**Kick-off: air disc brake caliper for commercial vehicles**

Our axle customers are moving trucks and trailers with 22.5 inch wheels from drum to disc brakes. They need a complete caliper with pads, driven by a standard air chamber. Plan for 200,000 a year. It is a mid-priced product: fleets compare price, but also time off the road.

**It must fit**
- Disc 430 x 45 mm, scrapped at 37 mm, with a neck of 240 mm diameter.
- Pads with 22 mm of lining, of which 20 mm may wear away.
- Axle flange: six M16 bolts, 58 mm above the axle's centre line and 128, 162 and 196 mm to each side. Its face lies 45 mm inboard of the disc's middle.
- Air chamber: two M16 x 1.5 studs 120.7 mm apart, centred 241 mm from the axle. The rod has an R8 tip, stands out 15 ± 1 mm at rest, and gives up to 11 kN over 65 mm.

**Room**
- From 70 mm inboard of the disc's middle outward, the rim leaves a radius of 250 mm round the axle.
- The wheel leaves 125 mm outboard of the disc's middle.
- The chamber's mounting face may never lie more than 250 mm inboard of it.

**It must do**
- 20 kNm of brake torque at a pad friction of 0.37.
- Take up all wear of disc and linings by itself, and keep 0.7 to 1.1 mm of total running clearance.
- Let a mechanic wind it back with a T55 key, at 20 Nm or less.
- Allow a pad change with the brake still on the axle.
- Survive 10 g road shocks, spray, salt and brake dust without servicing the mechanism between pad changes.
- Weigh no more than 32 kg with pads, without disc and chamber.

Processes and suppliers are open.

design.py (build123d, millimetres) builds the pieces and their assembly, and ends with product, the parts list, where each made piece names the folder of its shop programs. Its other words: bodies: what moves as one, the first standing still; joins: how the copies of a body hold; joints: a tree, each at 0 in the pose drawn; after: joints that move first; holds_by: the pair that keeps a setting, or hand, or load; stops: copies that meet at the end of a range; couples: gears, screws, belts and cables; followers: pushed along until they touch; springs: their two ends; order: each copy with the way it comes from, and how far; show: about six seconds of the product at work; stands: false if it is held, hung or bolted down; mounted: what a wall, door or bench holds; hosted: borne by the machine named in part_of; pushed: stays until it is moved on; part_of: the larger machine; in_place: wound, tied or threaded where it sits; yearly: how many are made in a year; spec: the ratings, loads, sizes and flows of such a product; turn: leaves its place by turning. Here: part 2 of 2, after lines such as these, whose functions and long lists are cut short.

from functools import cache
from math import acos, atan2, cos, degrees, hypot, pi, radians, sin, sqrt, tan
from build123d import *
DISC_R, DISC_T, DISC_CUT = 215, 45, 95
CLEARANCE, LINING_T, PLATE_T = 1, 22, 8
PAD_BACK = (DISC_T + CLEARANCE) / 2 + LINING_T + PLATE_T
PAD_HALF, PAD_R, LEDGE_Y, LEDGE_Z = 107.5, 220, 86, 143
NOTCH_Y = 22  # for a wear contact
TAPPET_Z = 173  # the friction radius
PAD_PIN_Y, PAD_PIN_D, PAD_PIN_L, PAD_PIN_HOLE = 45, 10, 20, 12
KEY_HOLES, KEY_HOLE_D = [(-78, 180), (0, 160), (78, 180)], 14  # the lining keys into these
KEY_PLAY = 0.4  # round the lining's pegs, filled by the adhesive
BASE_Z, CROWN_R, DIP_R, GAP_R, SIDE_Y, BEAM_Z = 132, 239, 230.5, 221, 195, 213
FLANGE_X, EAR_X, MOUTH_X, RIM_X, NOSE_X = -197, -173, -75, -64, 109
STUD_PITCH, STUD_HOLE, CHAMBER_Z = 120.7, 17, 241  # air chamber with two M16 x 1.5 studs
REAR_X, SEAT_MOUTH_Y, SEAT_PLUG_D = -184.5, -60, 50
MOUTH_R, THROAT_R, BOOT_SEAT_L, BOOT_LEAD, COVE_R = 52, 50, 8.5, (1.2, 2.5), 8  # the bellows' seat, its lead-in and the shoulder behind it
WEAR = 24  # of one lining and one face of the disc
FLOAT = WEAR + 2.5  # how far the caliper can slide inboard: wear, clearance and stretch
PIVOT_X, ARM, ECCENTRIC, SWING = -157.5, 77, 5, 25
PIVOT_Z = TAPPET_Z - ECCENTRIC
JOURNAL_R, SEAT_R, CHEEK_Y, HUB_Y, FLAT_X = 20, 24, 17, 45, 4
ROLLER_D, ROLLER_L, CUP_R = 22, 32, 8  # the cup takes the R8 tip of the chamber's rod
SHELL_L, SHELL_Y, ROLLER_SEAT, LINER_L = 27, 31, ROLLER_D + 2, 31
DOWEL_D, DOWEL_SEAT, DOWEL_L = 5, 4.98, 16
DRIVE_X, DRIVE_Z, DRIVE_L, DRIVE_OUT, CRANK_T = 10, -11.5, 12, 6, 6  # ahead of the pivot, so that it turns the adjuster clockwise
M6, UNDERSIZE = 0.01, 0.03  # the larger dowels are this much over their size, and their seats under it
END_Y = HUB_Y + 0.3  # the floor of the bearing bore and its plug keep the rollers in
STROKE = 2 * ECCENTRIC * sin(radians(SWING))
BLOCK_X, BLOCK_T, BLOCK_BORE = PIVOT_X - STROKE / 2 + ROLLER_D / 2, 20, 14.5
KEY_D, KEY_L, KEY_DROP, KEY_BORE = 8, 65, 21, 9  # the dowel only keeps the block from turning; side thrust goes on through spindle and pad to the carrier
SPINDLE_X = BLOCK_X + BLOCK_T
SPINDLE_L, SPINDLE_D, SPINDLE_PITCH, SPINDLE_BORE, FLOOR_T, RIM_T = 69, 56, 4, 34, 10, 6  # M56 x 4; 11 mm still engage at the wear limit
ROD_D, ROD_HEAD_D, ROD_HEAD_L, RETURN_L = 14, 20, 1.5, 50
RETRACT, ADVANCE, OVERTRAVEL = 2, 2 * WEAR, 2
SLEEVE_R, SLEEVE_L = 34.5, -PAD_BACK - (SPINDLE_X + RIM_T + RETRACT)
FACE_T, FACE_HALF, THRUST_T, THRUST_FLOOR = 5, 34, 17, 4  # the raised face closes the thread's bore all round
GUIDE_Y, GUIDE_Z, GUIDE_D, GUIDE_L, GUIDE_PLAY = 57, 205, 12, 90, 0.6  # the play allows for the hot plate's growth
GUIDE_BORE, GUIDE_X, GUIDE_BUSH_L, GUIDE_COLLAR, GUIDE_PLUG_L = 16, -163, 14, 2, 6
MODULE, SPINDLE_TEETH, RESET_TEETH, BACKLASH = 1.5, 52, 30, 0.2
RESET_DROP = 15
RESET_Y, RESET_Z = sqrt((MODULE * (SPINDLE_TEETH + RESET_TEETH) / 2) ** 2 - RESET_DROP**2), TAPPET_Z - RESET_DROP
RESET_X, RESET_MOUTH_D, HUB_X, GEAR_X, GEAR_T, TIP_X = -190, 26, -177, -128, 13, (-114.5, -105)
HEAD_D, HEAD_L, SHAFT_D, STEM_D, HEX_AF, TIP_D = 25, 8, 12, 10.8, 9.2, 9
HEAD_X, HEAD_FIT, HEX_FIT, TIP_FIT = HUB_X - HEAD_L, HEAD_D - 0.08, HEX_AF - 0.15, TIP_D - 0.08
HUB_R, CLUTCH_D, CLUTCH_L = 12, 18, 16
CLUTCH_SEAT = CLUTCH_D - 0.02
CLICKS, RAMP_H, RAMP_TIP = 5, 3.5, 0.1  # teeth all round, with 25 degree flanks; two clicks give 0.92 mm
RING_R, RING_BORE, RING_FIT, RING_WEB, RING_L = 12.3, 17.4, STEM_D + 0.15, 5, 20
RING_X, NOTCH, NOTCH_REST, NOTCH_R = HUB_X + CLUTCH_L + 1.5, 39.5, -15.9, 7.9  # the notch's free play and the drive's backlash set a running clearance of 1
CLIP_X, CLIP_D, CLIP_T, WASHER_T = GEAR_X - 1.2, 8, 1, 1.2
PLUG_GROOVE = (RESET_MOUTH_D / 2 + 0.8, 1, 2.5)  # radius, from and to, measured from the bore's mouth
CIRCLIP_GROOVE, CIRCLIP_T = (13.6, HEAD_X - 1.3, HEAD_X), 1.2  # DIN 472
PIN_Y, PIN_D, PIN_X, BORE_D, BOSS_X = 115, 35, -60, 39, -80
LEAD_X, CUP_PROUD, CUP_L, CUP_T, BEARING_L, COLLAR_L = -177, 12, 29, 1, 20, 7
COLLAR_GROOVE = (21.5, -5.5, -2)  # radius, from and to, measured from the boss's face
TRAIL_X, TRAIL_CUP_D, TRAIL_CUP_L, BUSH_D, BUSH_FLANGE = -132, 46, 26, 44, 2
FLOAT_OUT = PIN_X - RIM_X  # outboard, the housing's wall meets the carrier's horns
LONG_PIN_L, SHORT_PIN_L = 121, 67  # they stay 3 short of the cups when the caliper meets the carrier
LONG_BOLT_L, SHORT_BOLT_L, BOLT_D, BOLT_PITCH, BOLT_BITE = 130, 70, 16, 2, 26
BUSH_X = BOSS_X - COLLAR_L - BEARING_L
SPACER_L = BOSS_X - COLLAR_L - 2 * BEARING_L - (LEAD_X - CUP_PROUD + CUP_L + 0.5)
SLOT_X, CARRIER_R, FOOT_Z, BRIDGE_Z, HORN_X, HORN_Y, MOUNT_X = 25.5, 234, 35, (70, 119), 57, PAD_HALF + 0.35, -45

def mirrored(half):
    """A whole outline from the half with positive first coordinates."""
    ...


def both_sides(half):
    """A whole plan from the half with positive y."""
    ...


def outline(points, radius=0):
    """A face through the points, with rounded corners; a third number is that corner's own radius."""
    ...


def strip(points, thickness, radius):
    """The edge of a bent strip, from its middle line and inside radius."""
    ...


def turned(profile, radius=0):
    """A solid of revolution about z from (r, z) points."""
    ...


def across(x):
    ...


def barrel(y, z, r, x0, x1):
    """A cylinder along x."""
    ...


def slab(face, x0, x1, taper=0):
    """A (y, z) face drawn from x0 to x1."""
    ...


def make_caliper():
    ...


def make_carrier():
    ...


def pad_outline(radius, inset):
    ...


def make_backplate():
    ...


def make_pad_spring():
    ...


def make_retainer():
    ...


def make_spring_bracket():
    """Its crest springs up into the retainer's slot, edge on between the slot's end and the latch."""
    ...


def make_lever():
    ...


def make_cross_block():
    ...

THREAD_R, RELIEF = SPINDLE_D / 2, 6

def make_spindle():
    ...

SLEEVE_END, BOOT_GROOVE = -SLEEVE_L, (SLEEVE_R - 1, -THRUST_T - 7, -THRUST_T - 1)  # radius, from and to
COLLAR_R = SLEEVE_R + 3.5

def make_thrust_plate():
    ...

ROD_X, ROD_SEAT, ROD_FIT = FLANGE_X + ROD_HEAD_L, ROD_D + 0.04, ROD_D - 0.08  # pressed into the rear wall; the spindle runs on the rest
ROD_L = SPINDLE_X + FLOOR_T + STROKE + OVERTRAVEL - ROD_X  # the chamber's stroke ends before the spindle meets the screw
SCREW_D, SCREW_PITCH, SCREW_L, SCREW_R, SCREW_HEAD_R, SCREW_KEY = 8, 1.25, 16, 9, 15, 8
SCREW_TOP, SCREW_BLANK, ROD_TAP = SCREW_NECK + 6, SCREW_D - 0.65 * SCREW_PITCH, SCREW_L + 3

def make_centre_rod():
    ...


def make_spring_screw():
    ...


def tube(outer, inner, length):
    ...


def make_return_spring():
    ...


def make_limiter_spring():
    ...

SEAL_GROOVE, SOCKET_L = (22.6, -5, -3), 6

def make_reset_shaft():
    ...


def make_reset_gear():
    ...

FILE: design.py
def ramped(section, height):
    """A piece with the limiter's teeth on top: V grooves that run to the axis at this height, as in a Hirth coupling."""
    slope = atan2(RAMP_H / 2, RING_R)
    groove = slab(outline(mirrored([(0, 0), (10, 10 * sin(slope) / tan(pi / CLICKS / 2))])), 0, RING_R + 2)
    with BuildPart() as piece:
        add(section.faces())
        extrude(amount=height + RAMP_H / 2 - RAMP_TIP)
        add([Pos(Z=height) * place * Rot(Y=degrees(slope)) * groove for place in PolarLocations(0, CLICKS)], mode=Mode.SUBTRACT)
    return piece.part


def notched_disc():
    slope = tan(radians(NOTCH / 2))
    with BuildSketch() as face:
        Circle(RING_R)
        add(outline(both_sides([(-NOTCH_R, NOTCH_R * slope, 0.3), (-15, 15 * slope)])), mode=Mode.SUBTRACT)
    return face.sketch

def make_drive_ring():
    with BuildPart() as ring:
        add(ramped(notched_disc(), RING_L))
        Hole(RING_FIT / 2)
        Cylinder(RING_BORE / 2, 2 * (RING_L - RING_WEB), mode=Mode.SUBTRACT)
    return ring.part


def make_clutch_hub(seat=CLUTCH_SEAT):
    return ramped(Circle(HUB_R) - Circle(seat / 2), RING_X - HUB_X)


PLUG_TAB = [(12, -1), (18.5, -1), (27.5, 3)]


def make_reset_plug():
    (groove, z0, z1), r = PLUG_GROOVE, RESET_MOUTH_D / 2 + 0.2
    with BuildPart() as plug:
        add(turned([(0, -2), (r + 2.3, -2, 1), (r + 2.3, 0), (r, 0), (r, z0), (groove - 0.3, z0 + 0.2), (groove - 0.3, z1 - 0.5), (r - 0.5, z1 + 0.7), (r - 2.7, z1 + 0.7), (r - 3.2, 0.5), (0, 0.5)]))
        with BuildSketch(Plane.XZ):
            add(strip(PLUG_TAB, 2, 3))
            with Locations([Vector(PLUG_TAB[1]) * (1 - k) + Vector(PLUG_TAB[2]) * k + (-0.3, 0.7) for k in (0.3, 0.57, 0.84)]):
                Circle(1)  # grip ribs
        extrude(amount=7.5, both=True)
    return plug.part


BOOT_Z = (BOOT_GROOVE[2], MOUTH_X + PAD_BACK - BOOT_LEAD[1])
BOOT_LINE = [(SLEEVE_R + 1.4, BOOT_Z[0] - 5), (36.7, -56), (39.3, -56), (40.1, -27), (42.7, -27), (43.5, -42), (47.4, -42), (47.4, BOOT_Z[1] - 5.5)]
BOOT_RING_D, BOOT_RING_T, BOOT_RING_L, BOOT_SQUEEZE = 96, 1.5, 4.5, 0.9  # the ring squeezes the outer bead by a fifth against the machined seat


def make_spindle_bellows():
    with BuildPart() as boot:
        with BuildSketch(Plane.XZ):
            add(strip(BOOT_LINE, 1.2, 0.6))
            for r0, r1, z0, z1 in ((BOOT_GROOVE[0] - 0.8, COLLAR_R, *BOOT_GROOVE[1:]), (BOOT_RING_D / 2 - BOOT_RING_T - 1, MOUTH_R + BOOT_SQUEEZE, MOUTH_X + PAD_BACK - BOOT_SEAT_L, BOOT_Z[1])):
                add(outline([(r0, z0), (r1, z0), (r1, z1), (r0, z1)], 0.5))
        revolve()
        add(make_bellows_ring(), mode=Mode.SUBTRACT)
    return boot.part


def make_bellows_ring():
    r, top = BOOT_RING_D / 2, BOOT_Z[1]
    return turned([(r - BOOT_RING_T, top), (r, top), (r, top - BOOT_RING_L), (r - BOOT_RING_T, top - BOOT_RING_L)])


GUIDE_BUSH = (GUIDE_D + GUIDE_PLAY, GUIDE_BORE + 0.1, GUIDE_BORE + 4)  # bore, seat and collar; bronze, which can't rust on to the pin


def make_guide_bush():
    (bore, seat, collar), neck = (d / 2 for d in GUIDE_BUSH), GUIDE_BUSH_L - GUIDE_COLLAR
    return turned([(bore, 0), (seat, 0), (seat, neck), (collar, neck), (collar, GUIDE_BUSH_L), (bore, GUIDE_BUSH_L)])


PIN_R, GROOVE_R, GROOVE_Z, BOSS_Z = PIN_D / 2 - 0.03, 16.25, (-5, -1), BOSS_X - PIN_X
PIN_BORE, PIN_RECESS = 17.5, 26
GAITER_LINE = [(18.4, -4), (18.4, -6.5), (27, -7), (27, -10.2), (19, -10.8), (19, -14), (27, -14.6), (27, -17.8), (18.8, -18.4), (18.8, BOSS_Z - 4)]


def make_pin_bellows():
    r, z0, z1 = COLLAR_GROOVE[0] - 0.6, BOSS_Z + COLLAR_GROOVE[1] - 0.3, BOSS_Z + COLLAR_GROOVE[2] + 0.3  # the collar's bead is squeezed in its groove
    with BuildPart() as gaiter:
        with BuildSketch(Plane.XZ):
            add(strip(GAITER_LINE, 1, 0.6))
            add(outline([(GROOVE_R - 0.4, GROOVE_Z[1]), (19, GROOVE_Z[1]), (19, GROOVE_Z[0]), (GROOVE_R - 0.4, GROOVE_Z[0])]))
            add(outline([(17.8, BOSS_Z), (19.4, BOSS_Z), (19.4, z1), (r, z1, 0.4), (r, z0, 0.4), (17.8, z0)]))
        revolve()
    return gaiter.part


def make_location_ring():
    return turned([(18.6, 0), (21, 0), (20.9, GROOVE_Z[0]), (18.6, GROOVE_Z[0])])


def slide_pin(length, bolt):
    seat = BOLT_BITE - bolt
    return turned([(PIN_BORE / 2, 0), (PIN_R - 0.5, 0), (PIN_R, -0.5), (PIN_R, GROOVE_Z[1]), (GROOVE_R, GROOVE_Z[1]), (GROOVE_R, GROOVE_Z[0]), (PIN_R, GROOVE_Z[0]),
                   (PIN_R, 2 - length), (PIN_R - 2, -length), (PIN_RECESS / 2, -length), (PIN_RECESS / 2, seat), (PIN_BORE / 2, seat)])


def make_long_pin():
    return slide_pin(LONG_PIN_L, LONG_BOLT_L)


def make_short_pin():
    return slide_pin(SHORT_PIN_L, SHORT_BOLT_L)


def cup(bore, length, bend=3 * CUP_T):
    r = bore / 2 + 0.045
    return turned([(0, 0), (r, 0, bend + CUP_T), (r, length), (r - CUP_T, length), (r - CUP_T, CUP_T, bend), (0, CUP_T)])


def make_leading_cup():
    return cup(BORE_D, CUP_L)


def make_trailing_cup():
    return cup(TRAIL_CUP_D, TRAIL_CUP_L)


SPACER_D, SPACER_WALL = 38, 1


def make_spacer():
    return tube(SPACER_D, SPACER_D - 2 * SPACER_WALL, SPACER_L)


def make_trailing_bushing():
    """A rubber jacket, bonded round a slide bearing: it grips its seat and gives to errors in the pins' spacing."""
    r, flange = BUSH_D / 2 + 0.3, TRAIL_CUP_D / 2 + 0.04
    return turned([(BORE_D / 2, -BUSH_FLANGE - 0.3), (flange, -BUSH_FLANGE - 0.3), (flange, 0), (r, 0), (r, BEARING_L - 1.5), (r - 0.8, BEARING_L), (BORE_D / 2, BEARING_L)])


# Bought parts


def dowel(d, length, edge=None):
    c = edge or d / 10
    return turned([(0, 0), (d / 2 - c, 0), (d / 2, c), (d / 2, length - c), (d / 2 - c, length), (0, length)])


def bolt(length):
    with BuildPart() as screw:
        add(turned([(0, -length), (BOLT_D / 2 - 0.6, -length), (BOLT_D / 2, 0.6 - length), (BOLT_D / 2, 0), (12, 0), (12, 14.4), (10.5, 16), (0, 16)]))
        with BuildSketch(Plane.XY.offset(16)):
            RegularPolygon(7, 6, major_radius=False)
        extrude(amount=-8.8, mode=Mode.SUBTRACT)
    return screw.part


def e_clip():
    with BuildPart() as clip:
        with BuildSketch():
            Circle(8)
            Circle(CLIP_D / 2, mode=Mode.SUBTRACT)
            with Locations((8, 0)):
                Rectangle(16, 6.5, mode=Mode.SUBTRACT)
        extrude(amount=CLIP_T)
    return clip.part


def circlip():
    with BuildPart() as ring:
        with BuildSketch():
            Circle(CIRCLIP_GROOVE[0])
            with Locations((0.5, 0)):
                Circle(CIRCLIP_GROOVE[0] - 2.3, mode=Mode.SUBTRACT)
            with PolarLocations(11.1, 2, -28, 112):
                Circle(1.9)
                Circle(1, mode=Mode.SUBTRACT)
            with Locations((12, 0)):
                Rectangle(8, 6.6, mode=Mode.SUBTRACT)
        extrude(amount=CIRCLIP_T)
    return ring.part


def half_shell():
    with BuildPart() as shell:
        with Locations(Rot(X=90)):
            Cylinder(SEAT_R, SHELL_L)
            Cylinder(JOURNAL_R + 0.02, SHELL_L, mode=Mode.SUBTRACT)
        split(bisect_by=Plane.YZ, keep=Keep.BOTTOM)
        add(barrel(0, 0, DOWEL_D / 2 + 0.05, -SEAT_R - 1, 1.6 - SEAT_R), mode=Mode.SUBTRACT)
    return shell.part


def roller_liner():
    with BuildPart() as liner:
        add(tube(ROLLER_SEAT + 0.04, ROLLER_D + 0.04, LINER_L))
        split(bisect_by=across(FLAT_X - 0.5), keep=Keep.BOTTOM)
    return liner.part


def friction_block():
    with BuildPart() as lining:
        with BuildSketch(Plane.XY.offset(PLATE_T)):
            add(pad_outline(DISC_R + 0.5, 2))
            with Locations((NOTCH_Y, DISC_R)):
                RectangleRounded(26, 22, 3, mode=Mode.SUBTRACT)
        extrude(amount=LINING_T, taper=1)
        with BuildSketch(Plane.XZ):
            add(outline(mirrored([(2, PLATE_T + 4), (3, PLATE_T + LINING_T + 1)])))  # dust groove
            for side in (1, -1):
                add(outline([(side * (PAD_HALF - 7), PLATE_T + LINING_T + 1), (side * PAD_HALF, PLATE_T + LINING_T + 1), (side * PAD_HALF, PLATE_T + LINING_T - 6)]))
        extrude(amount=-PAD_R, mode=Mode.SUBTRACT)
        with BuildSketch(Plane.XY.offset(1)), Locations(KEY_HOLES):
            Circle((KEY_HOLE_D - KEY_PLAY) / 2)
        extrude(amount=PLATE_T - 1)
    return lining.part


def disc():
    """The vehicle's ventilated disc: only the segment that lies in the brake"""
    with BuildPart() as segment:
        cheek = turned([(125, 6.5), (DISC_R, 6.5), (DISC_R, DISC_T / 2 - 3), (DISC_R - 3, DISC_T / 2), (125, DISC_T / 2)])
        add([cheek, cheek.mirror(Plane.XY)])
        with BuildSketch(), PolarLocations(170, 30, 3):
            RectangleRounded(80, 15, 5)
        extrude(amount=6.5, both=True)
        split(bisect_by=Plane.XZ.offset(-DISC_CUT), keep=Keep.BOTTOM)
    return segment.part


POSE = Pos(Z=sqrt((CARRIER_R - 5) ** 2 - (FOOT_Z + 5) ** 2) + 5) * Rot(X=90)


def fit(x, y=0, z=0, turn=0):
    """The place of a piece whose own z points outboard."""
    return POSE * Location(Plane((x, y, z), (0, 1, 0), (1, 0, 0))) * Rot(Z=turn)


def at(x, y, z):
    return list((POSE * Pos(x, y, z)).position)


if __name__ == "__main__":
    backplate, lining, pad_spring = make_backplate(), friction_block(), make_pad_spring()
    pin_bellows, location_ring, shell = make_pin_bellows(), make_location_ring(), half_shell()
    pads = [fit(-PAD_BACK), fit(PAD_BACK) * Rot(Y=180)]
    lever = POSE * Pos(PIVOT_X, 0, PIVOT_Z) * Rot(Y=-SWING)
    mesh = degrees(atan2(-RESET_DROP, RESET_Y))
    bearing, guide_bush = tube(BORE_D, PIN_D, BEARING_L), make_guide_bush()
    sides = (1, -1)
    rollers = [lever * Pos(0, side * (HUB_Y - ROLLER_L), ECCENTRIC) * Rot(X=-90 * side) for side in sides]
    assembly = Compound(children=[
        POSE * make_carrier(),  # Carrier-1
        POSE * make_caliper(),  # Caliper-1
        *[place * backplate for place in pads],  # Backplate

        *[place * lining for place in pads],  # Lining
        *[fit(side * (PLATE_T / 2 - PAD_BACK)) * pad_spring for side in sides],  # Pad spring
        POSE * make_retainer(),  # Retainer-1
        POSE * make_spring_bracket(),  # Spring bracket-1
        lever * make_lever(),  # Lever-1
        *[place * roller_liner() for place in rollers],  # Roller liner
        *[place * dowel(ROLLER_D, ROLLER_L, 0.5) for place in rollers],  # Roller

        lever * Pos(DRIVE_X, HUB_Y + DRIVE_OUT, DRIVE_Z) * Rot(X=90) * dowel(DOWEL_D + 0.08, DRIVE_L),  # Drive pin-1
        *[POSE * Pos(PIVOT_X, side * SHELL_Y, PIVOT_Z) * shell for side in sides],  # Half shell
        *[fit(PIVOT_X - SEAT_R + 1.5 - DOWEL_L, side * SHELL_Y, PIVOT_Z) * dowel(DOWEL_D, DOWEL_L) for side in sides],  # Shell pin
        POSE * Pos(PIVOT_X, -END_Y, PIVOT_Z) * Rot(X=90) * cup(SEAT_PLUG_D, 13),  # Sealing plug-1
        fit(BLOCK_X, 0, TAPPET_Z) * make_cross_block(),  # Cross block-1
        fit(FLANGE_X + 1, 0, TAPPET_Z - KEY_DROP) * dowel(KEY_D + M6, KEY_L),  # Block pin-1
        fit(SPINDLE_X, 0, TAPPET_Z, mesh) * make_spindle(),  # Spindle-1
        fit(SPINDLE_X + FLOOR_T, 0, TAPPET_Z) * make_return_spring(),  # Return spring-1
        fit(ROD_X, 0, TAPPET_Z) * make_centre_rod(),  # Centre rod-1
        fit(ROD_X + ROD_L, 0, TAPPET_Z) * make_spring_screw(),  # Spring screw-1
        fit(-PAD_BACK, 0, TAPPET_Z) * make_thrust_plate(),  # Thrust plate-1
        *[fit(-PAD_BACK - FACE_T - GUIDE_L, side * GUIDE_Y, GUIDE_Z) * dowel(GUIDE_D + M6, GUIDE_L) for side in sides],  # Guide pin
        *[fit(MOUTH_X + GUIDE_COLLAR - GUIDE_BUSH_L, side * GUIDE_Y, GUIDE_Z) * guide_bush for side in sides],  # Guide bush
        *[fit(GUIDE_X + GUIDE_PLUG_L, side * GUIDE_Y, GUIDE_Z) * Rot(X=180) * cup(GUIDE_BORE, GUIDE_PLUG_L, 1) for side in sides],  # Guide plug
        *[fit(-PAD_BACK + 5 - PAD_PIN_L, side * PAD_PIN_Y, TAPPET_Z) * dowel(PAD_PIN_D, PAD_PIN_L) for side in sides],  # Pad pin
        fit(-PAD_BACK, 0, TAPPET_Z) * make_spindle_bellows(),  # Spindle bellows-1
        fit(-PAD_BACK, 0, TAPPET_Z) * make_bellows_ring(),  # Bellows ring-1
        fit(HUB_X, RESET_Y, RESET_Z, mesh + 180 / RESET_TEETH) * make_reset_shaft(),  # Reset shaft-1
        fit(HUB_X + sum(SEAL_GROOVE[1:]) / 2, RESET_Y, RESET_Z) * Torus(11.75, 0.75),  # Shaft seal-1
        fit(GEAR_X, RESET_Y, RESET_Z, mesh + 180 / RESET_TEETH) * make_reset_gear(),  # Reset gear-1
        fit(CLIP_X, RESET_Y, RESET_Z) * e_clip(),  # Gear clip-1
        fit(CLIP_X - WASHER_T, RESET_Y, RESET_Z) * tube(17, 11, WASHER_T),  # Limiter washer-1
        fit(RING_X + RING_L, RESET_Y, RESET_Z, NOTCH_REST) * Rot(X=180) * make_drive_ring(),  # Drive ring-1
        fit(HUB_X, RESET_Y, RESET_Z, NOTCH_REST + 180 / CLICKS) * make_clutch_hub(),  # Clutch hub-1
        fit(HUB_X, RESET_Y, RESET_Z) * tube(CLUTCH_D, SHAFT_D + 0.04, CLUTCH_L),  # One-way clutch-1
        fit(RING_X + RING_WEB, RESET_Y, RESET_Z) * make_limiter_spring(),  # Limiter spring-1
        fit(HEAD_X - CIRCLIP_T - 0.1, RESET_Y, RESET_Z) * circlip(),  # Shaft circlip-1
        fit(RESET_X, RESET_Y, RESET_Z) * make_reset_plug(),  # Reset plug-1
        fit(PIN_X, PIN_Y, BASE_Z) * make_long_pin(),  # Long pin-1
        fit(PIN_X, -PIN_Y, BASE_Z) * make_short_pin(),  # Short pin-1
        fit(PIN_X + BOLT_BITE - LONG_BOLT_L, PIN_Y, BASE_Z) * Rot(X=180) * bolt(LONG_BOLT_L),  # Long bolt-1
        fit(PIN_X + BOLT_BITE - SHORT_BOLT_L, -PIN_Y, BASE_Z) * Rot(X=180) * bolt(SHORT_BOLT_L),  # Short bolt-1
        *[fit(BUSH_X - k * (BEARING_L + SPACER_L), side * PIN_Y, BASE_Z) * bearing for k, side in ((0, 1), (1, 1), (0, -1))],  # Slide bearing
        fit(BUSH_X - SPACER_L, PIN_Y, BASE_Z) * make_spacer(),  # Spacer-1
        fit(BUSH_X, -PIN_Y, BASE_Z) * make_trailing_bushing(),  # Trailing bushing-1
        fit(LEAD_X - CUP_PROUD, PIN_Y, BASE_Z) * make_leading_cup(),  # Leading cup-1
        fit(BUSH_X - BUSH_FLANGE - TRAIL_CUP_L, -PIN_Y, BASE_Z) * make_trailing_cup(),  # Trailing cup-1
        *[fit(PIN_X, side * PIN_Y, BASE_Z) * pin_bellows for side in sides],  # Pin bellows
        *[fit(PIN_X, side * PIN_Y, BASE_Z) * location_ring for side in sides],  # Location ring
        fit(0) * disc(),  # Disc-1
    ])


def made(folder, material, finish, **more):
    return {"folder": folder, "material": material, "finish": finish, **more}


def bought(name, finish="steel", material="steel", **more):
    return {"bought": name, "finish": finish, "material": material, **more}


OUT, RIM = [1, 0, 0], [0, 0, 1]  # outboard, and along the disc's rim


def step(copies, *moves):
    """An assembly step; the moves lead from the piece's place outward, in the brake's frame."""
    return {"put": copies.split(", "), "path": [[x, -z, y] for x, y, z in moves]}


def group(name, *steps):
    return {"group": name, "steps": [{"put": [steps[0]]}, *steps[1:]]}


TURNS = 360 / SPINDLE_PITCH * SPINDLE_TEETH / RESET_TEETH  # degrees of the reset shaft for 1 mm
CHAMBER_FORCE = 11000  # the most that the air chamber gives
TAPPET, ADJUSTER, DISC_OUT = at(SPINDLE_X, 0, TAPPET_Z), at(RING_X, RESET_Y, RESET_Z), {"disc": 180}
product = {
    "name": "Air disc brake caliper",
    "yearly": 200000,
    "part_of": "truck axle",
    "stands": False,
    "mounted": ["Carrier-1"],
    "pieces": {
        # Both castings are EN-GJS-600-10, as cast (yield 470)
        "Carrier": made("carrier", "ductile iron", "#55585c paint", threads=[{"male": False, "d": BOLT_D, "pitch": BOLT_PITCH, "from": [PIN_X, y, BASE_Z], "to": [-SLOT_X, y, BASE_Z]} for y in (PIN_Y, -PIN_Y)]),
        "Caliper": made("caliper", "ductile iron", "#8d9196 paint"),
        "Backplate": made("backplate", "structural steel S355", "dark grey paint"),
        "Pad spring": made("pad_spring", "stainless spring steel 301", "stainless steel"),
        "Retainer": made("retainer", "structural steel S355", "zinc steel"),
        "Spring bracket": made("spring_bracket", "stainless spring steel 301", "stainless steel", flexible=True),
        "Lever": made("lever", "case-hardening steel 16MnCr5", "steel"),
        "Cross block": made("cross_block", "case-hardening steel 16MnCr5", "steel"),
        "Spindle": made("spindle", "alloy steel 42CrMo4", "steel", threads=[{"male": True, "d": SPINDLE_D, "pitch": SPINDLE_PITCH, "from": [0, 0, RIM_T + RELIEF], "to": [0, 0, SPINDLE_L]}]),
        "Thrust plate": made("thrust_plate", "alloy steel 42CrMo4", "zinc steel", threads=[{"male": False, "d": SPINDLE_D, "pitch": SPINDLE_PITCH, "from": [0, 0, SLEEVE_END], "to": [0, 0, -THRUST_FLOOR - RELIEF]}]),
        "Centre rod": made("centre_rod", "bolt steel 23MnB4", "steel", threads=[{"male": False, "d": SCREW_D, "pitch": SCREW_PITCH, "from": [0, 0, ROD_L], "to": [0, 0, ROD_L - ROD_TAP]}]),
        "Spring screw": made("spring_screw", "cold-heading steel C10C", "steel", threads=[{"male": True, "d": SCREW_D, "pitch": SCREW_PITCH, "from": [0, 0, -SCREW_L], "to": [0, 0, -SCREW_PITCH]}]),
        "Guide bush": made("guide_bush", "sintered bronze", "bronze"),
        "Return spring": made("return_spring", "spring steel", "steel"),
        "Spindle bellows": made("spindle_bellows", "silicone", "black rubber"),
        "Bellows ring": made("bellows_ring", "stainless steel 304", "stainless steel"),
        "Reset shaft": made("reset_shaft", "case-hardening steel 16MnCr5", "steel"),
        "Reset gear": made("reset_gear", "sintered steel", "steel"),
        "Drive ring": made("drive_ring", "sintered steel", "steel"),
        "Clutch hub": made("clutch_hub", "sintered steel", "steel"),
        "Limiter spring": made("limiter_spring", "spring steel", "steel"),
        "Reset plug": made("reset_plug", "rubber EPDM", "black rubber"),
        "Long pin": made("long_pin", "stainless steel 420", "stainless steel"),
        "Short pin": made("short_pin", "stainless steel 420", "stainless steel"),
        "Spacer": made("spacer", "mild steel S235", "steel"),
        "Trailing bushing": made("trailing_bushing", "rubber EPDM", "black rubber"),
        "Leading cup": made("leading_cup", "steel DC01", "zinc steel"),
        "Trailing cup": made("trailing_cup", "steel DC01", "zinc steel"),
        "Pin bellows": made("pin_bellows", "silicone", "black rubber"),
        "Location ring": made("location_ring", "PPS-GF40", "black plastic"),
        "Lining": bought(f"moulded resin-bonded friction block, {LINING_T} thick, for a {2 * DISC_R} disc", "#6b625a plastic", "bakelite"),  # a friction mix in phenolic resin
        "Roller": bought(f"hardened cylindrical roller DIN 5402 {ROLLER_D} x {ROLLER_L}"),
        "Roller liner": bought(f"PTFE-lined plain bearing shell {ROLLER_D} x {ROLLER_SEAT} x {LINER_L}"),
        "Half shell": bought(f"half-shell needle roller bearing {2 * JOURNAL_R} x {2 * SEAT_R} x {SHELL_L}"),
        "One-way clutch": bought(f"drawn cup roller clutch HF1216, {SHAFT_D} x {CLUTCH_D} x {CLUTCH_L}"),
        "Slide bearing": bought(f"PTFE-lined wrapped bush ISO 3547 {PIN_D} x {BORE_D} x {BEARING_L}"),
        "Sealing plug": bought(f"cup plug DIN 443 {SEAT_PLUG_D}", "zinc steel"),
        "Guide plug": bought(f"cup plug DIN 443 {GUIDE_BORE}", "zinc steel"),
        "Drive pin": bought(f"heavy coiled spring pin ISO 8748 {DOWEL_D} x {DRIVE_L}", material="spring steel"),
        "Shell pin": {"bought": f"ISO2338 {DOWEL_D}x{DOWEL_L}"},
        "Block pin": bought(f"hardened dowel pin ISO 8734 {KEY_D} m6 x {KEY_L}"),
        "Guide pin": bought(f"hardened stainless dowel pin ISO 8734 C1 {GUIDE_D} m6 x {GUIDE_L}", "stainless steel", "stainless steel 420"),
        "Pad pin": bought(f"grooved pin ISO 8740 {PAD_PIN_D} x {PAD_PIN_L}"),
        "Gear clip": {"bought": f"DIN6799 {CLIP_D}"},
        "Limiter washer": bought(f"hardened supporting ring DIN 988 S 11 x 17 x {WASHER_T}"),
        "Shaft circlip": bought(f"retaining ring for bores DIN 472 {RESET_MOUTH_D} x {CIRCLIP_T}", material="spring steel", flexible=True),
        "Long bolt": {"bought": f"ISO4762 M{BOLT_D}x{LONG_BOLT_L}"},  # both class 10.9, locked by 180 Nm and a further 70 degrees
        "Short bolt": {"bought": f"ISO4762 M{BOLT_D}x{SHORT_BOLT_L}"},
        "Shaft seal": {"bought": "ORING 22x1.5"},  # FKM
        "Disc": bought(f"ventilated brake disc {2 * DISC_R} x {DISC_T}, the segment within the brake", "cast iron", "cast iron", prop=True),
    },
    "bodies": {
        "carrier": ["Carrier-1"],
        "caliper": ["Caliper-1", "Retainer-1", "Spring bracket-1", "Half shell-1", "Half shell-2", "Shell pin-1", "Shell pin-2", "Sealing plug-1", "Block pin-1", "Centre rod-1", "Spring screw-1",
                    "Return spring-1", "Guide bush-1", "Guide bush-2", "Guide plug-1", "Guide plug-2", "Spindle bellows-1", "Bellows ring-1", "Shaft circlip-1", "Reset plug-1",
                    "Slide bearing-1", "Slide bearing-2", "Slide bearing-3", "Spacer-1", "Trailing bushing-1", "Leading cup-1", "Trailing cup-1", "Backplate-2", "Lining-2", "Pad spring-2"],
        "lever": ["Lever-1", "Roller liner-1", "Roller liner-2", "Drive pin-1"],
        **{f"roller {k}": [f"Roller-{k}"] for k in (1, 2)},
        "block": ["Cross block-1"],
        "spindle": ["Spindle-1"],
        "thrust plate": ["Thrust plate-1", "Guide pin-1", "Guide pin-2", "Pad pin-1", "Pad pin-2", "Backplate-1", "Lining-1", "Pad spring-1"],
        "reset shaft": ["Reset shaft-1", "Reset gear-1", "Gear clip-1", "Limiter washer-1", "Shaft seal-1"],
        "drive ring": ["Drive ring-1", "Clutch hub-1", "One-way clutch-1", "Limiter spring-1"],  # the ring clicks over the hub at its slip torque
        "disc": ["Disc-1"],
    },
    "joins": [
        *[[copy, "Caliper-1", "press"] for copy in ("Shell pin-1", "Shell pin-2", "Block pin-1", "Centre rod-1", "Sealing plug-1", "Guide bush-1", "Guide bush-2", "Guide plug-1", "Guide plug-2",
                                                    "Slide bearing-1", "Slide bearing-2", "Trailing bushing-1", "Leading cup-1", "Trailing cup-1", "Spindle bellows-1")],
        ["Reset plug-1", "Caliper-1", "snap"], ["Spindle bellows-1", "Bellows ring-1", "overmould"], ["Trailing bushing-1", "Slide bearing-3", "overmould"],
        ["Spring screw-1", "Centre rod-1", "glue"],  # thread locker
        *[[copy, "Thrust plate-1", "press"] for copy in ("Guide pin-1", "Guide pin-2", "Pad pin-1", "Pad pin-2")],
        *[[copy, "Lever-1", "press"] for copy in ("Drive pin-1", "Roller liner-1", "Roller liner-2")],
        ["One-way clutch-1", "Clutch hub-1", "press"],
        *[[f"Lining-{k}", f"Backplate-{k}", "glue"] for k in (1, 2)],
        *[[f"Location ring-{k}", f"Pin bellows-{k}", "press"] for k in (1, 2)],
    ],
    "joints": [
        {"name": "disc", "type": "hinge", "on": "carrier", "moves": "disc", "at": at(0, 0, 0), "axis": OUT, "hosted": True},
        {"name": "float", "type": "slide", "on": "carrier", "moves": "caliper", "at": at(BOSS_X, PIN_Y, BASE_Z), "axis": OUT, "range": [-FLOAT, FLOAT_OUT], "after": {**DISC_OUT, "reset": WEAR * TURNS}},
        {"name": "lever", "type": "hinge", "on": "caliper", "moves": "lever", "at": at(PIVOT_X, 0, PIVOT_Z), "axis": RIM, "range": [0, 2 * SWING], "after": DISC_OUT, "holds_by": "load"},  # the chamber's 65 mm end its swing
        *[{"name": f"roller {k}", "type": "hinge", "on": "lever", "moves": f"roller {k}", "axis": RIM,
           "at": at(PIVOT_X - STROKE / 2, side * SHELL_Y, PIVOT_Z + ECCENTRIC * cos(radians(SWING)))} for k, side in ((1, 1), (2, -1))],
        {"name": "tappet", "type": "slide", "on": "caliper", "moves": "block", "at": TAPPET, "axis": OUT, "range": [0, STROKE + OVERTRAVEL]},
        {"name": "spindle", "type": "hinge", "on": "block", "moves": "spindle", "at": TAPPET, "axis": OUT},
        {"name": "advance", "type": "slide", "on": "block", "moves": "thrust plate", "at": TAPPET, "axis": OUT, "range": [-RETRACT, ADVANCE]},  # new linings meet 2 short of the end
        {"name": "reset", "type": "hinge", "on": "caliper", "moves": "reset shaft", "at": ADJUSTER, "axis": OUT, "range": [-RETRACT * TURNS, ADVANCE * TURNS], "after": DISC_OUT},  # clockwise, seen from the socket, closes
        {"name": "adjuster", "type": "hinge", "on": "caliper", "moves": "drive ring", "at": ADJUSTER, "axis": OUT, "range": [-1, 35.5]},
    ],
    "stops": [
        {"joint": "lever", "at": 0, "between": ["Lever-1", "Caliper-1"]},
        {"joint": "tappet", "at": STROKE + OVERTRAVEL, "between": ["Spindle-1", "Spring screw-1"]},
        {"joint": "float", "at": -FLOAT, "between": ["Caliper-1", "Carrier-1"]},
        {"joint": "float", "at": FLOAT_OUT, "between": ["Caliper-1", "Carrier-1"]},
        {"joint": "advance", "at": -RETRACT, "between": ["Thrust plate-1", "Spindle-1"]},
    ],
    "couples": [
        {"follows": "spindle", "drive": "reset", "ratio": -RESET_TEETH / SPINDLE_TEETH, "between": ["Spindle-1", "Reset gear-1"]},
        {"follows": "advance", "drive": "spindle", "ratio": -SPINDLE_PITCH / 360, "between": ["Thrust plate-1", "Spindle-1"]},
    ],
    "followers": [
        {"joint": "tappet", "between": ["Cross block-1", "Roller-1", "Roller-2"], "toward": -1},
        {"joint": "adjuster", "between": ["Drive ring-1", "Drive pin-1"], "pushed": True},
    ],
    "springs": [
        {"copy": "Return spring-1", "from": ["caliper", at(SPINDLE_X + FLOOR_T + RETURN_L, 0, TAPPET_Z)], "to": ["spindle", at(SPINDLE_X + FLOOR_T, 0, TAPPET_Z)]},
        {"copy": "Spindle bellows-1", "from": ["caliper", at(-98, 0, TAPPET_Z)], "to": ["thrust plate", at(BOOT_Z[0] - PAD_BACK, 0, TAPPET_Z)]},
        *[{"copy": f"Pin bellows-{k}", "from": ["carrier", at(PIN_X + GROOVE_Z[1], y, BASE_Z)], "to": ["caliper", at(BOSS_X - COLLAR_L, y, BASE_Z)]} for k, y in ((1, PIN_Y), (2, -PIN_Y))],
    ],
    "spec": {
        "work": [{"drive": "lever", "by": "fluid", "out": "tappet", "travel": 4.2, "newtons": 150000, "rated": CHAMBER_FORCE * ARM}],
        "loads": [{"joint": "lever", "newtons": CHAMBER_FORCE}, {"joint": "reset", "newton_metres": 20},
                  *[{"on": "Carrier-1", "newtons": 57000, "way": [0, 0, -1], "at": at(side * (PAD_BACK - 6), -HORN_Y, 160)} for side in (1, -1)]],
        "mates": [["Caliper-1", f"holes {STUD_PITCH}"]],
        "grams": 32000 + 7850,  # the rating, and the segment of the disc
    },
    "order": [
        group("clutch", "Clutch hub-1", step("One-way clutch-1", (-20, 0, 0))),
        group("adjuster", "Reset shaft-1", step("Shaft seal-1", (-15, 0, 0)), *[step(copy, (80, 0, 0)) for copy in ("@clutch", "Drive ring-1", "Limiter spring-1", "Limiter washer-1")], step("Gear clip-1", (0, -20, 0))),
        group("lever", "Lever-1", *[step(f"{name}-{k}", (0, 36 * side, 0)) for name in ("Roller liner", "Roller") for k, side in ((1, 1), (2, -1))], step("Drive pin-1", (0, 15, 0))),
        group("spindle", "Spindle-1", step("Return spring-1", (65, 0, 0))),
        group("bellows", "Bellows ring-1", {"put": ["Spindle bellows-1"], "in_place": "poured"}),
        group("bushing", "Slide bearing-3", {"put": ["Trailing bushing-1"], "in_place": "poured"}),
        group("thrust plate", "Thrust plate-1", step("Guide pin-1, Guide pin-2", (-20, 0, 0)), step("Pad pin-1, Pad pin-2", (20, 0, 0))),
        *[group(name, f"Backplate-{k}", step(f"Lining-{k}", (15 * way, 0, 0))) for name, k, way in (("inner pad", 1, 1), ("outer pad", 2, -1))],
        {"put": ["Caliper-1"]},
        *[step(f"Half shell-{k}", (22, 0, 0), (0, -side * 20, 0), (100, 0, 0), (0, 0, -120)) for k, side in ((1, 1), (2, -1))],
        step("Shell pin-1, Shell pin-2", (-20, 0, 0)),
        {**step("@lever", (48, 0, 0), (0, -2.4, 5), (67, 0, 0), (0, 0, -130)), "turn": {"at": at(PIVOT_X, 0, PIVOT_Z), "axis": RIM, "angle": 90}},
        step("Sealing plug-1", (0, -160, 0)),
        step("Block pin-1", (-70, 0, 0)),
        step("Cross block-1", (90, 0, 0), (0, 0, -120)),
        step("Reset gear-1", (0, -45, 0), (70, 0, 0), (0, 0, -120)),
        step("@adjuster", (-95, 0, 0)),
        step("Shaft circlip-1", (-15, 0, 0)),
        step("Centre rod-1", (-90, 0, 0)),
        step("@spindle", (70, 0, 0), (0, 0, -130)),
        step("Spring screw-1", (75, 0, 0), (0, 0, -130)),
        step("Guide bush-1, Guide bush-2", (30, 0, 0), (0, 0, -130)),
        step("Guide plug-1, Guide plug-2", (-50, 0, 0)),

        step("@bellows", (55, 0, 0), (0, 0, -130)),
        step("@thrust plate", (90, 0, 0), (0, 0, -130)),  # drawn on to the spindle by turning the reset shaft
        step("Slide bearing-1", (-100, 0, 0)),
        step("@bushing", (-100, 0, 0)),
        step("Spacer-1", (-100, 0, 0)),
        step("Slide bearing-2", (-100, 0, 0)),
        step("Pin bellows-1, Pin bellows-2", (15, 0, 0), (0, 0, -60)),
        step("Long pin-1, Short pin-1", (-145, 0, 0)),
        step("Location ring-1, Location ring-2", (10, 0, 0), (0, 0, -60)),
        step("Carrier-1", (2, 0, 0), (0, 0, -100)),
        step("Long bolt-1, Short bolt-1", (-170, 0, 0)),
        step("Leading cup-1, Trailing cup-1", (-70, 0, 0)),
        step("@inner pad", (8, 0, 0), (0, 0, 130)),
        step("@outer pad", (-5, 0, 0), (0, 0, 130)),
        step("Pad spring-1, Pad spring-2, Spring bracket-1", (0, 0, 40)),

        step("Retainer-1", (7.4, 0, 0), (0, 0, 40)),  # its tongue goes in first, and it is swung down on to the springs
        step("Reset plug-1", (-25, 0, 0)),
        step("Disc-1", (0, 0, -130)),
    ],
    "show": [
        {"move": {"disc": 20, "lever": 12.1, "float": -0.5}, "seconds": 1}, {"move": {"lever": 0}, "seconds": 0.6},
        {"move": DISC_OUT, "seconds": 0.8},
        *[{"move": move, "seconds": 0.5} for k in (1, 2) for move in ({"lever": 2 * SWING, "reset": 30 * k}, {"lever": 0})],
        {"move": {"reset": 36 * TURNS, "float": -18}, "seconds": 2, "steady": True},
    ],
}
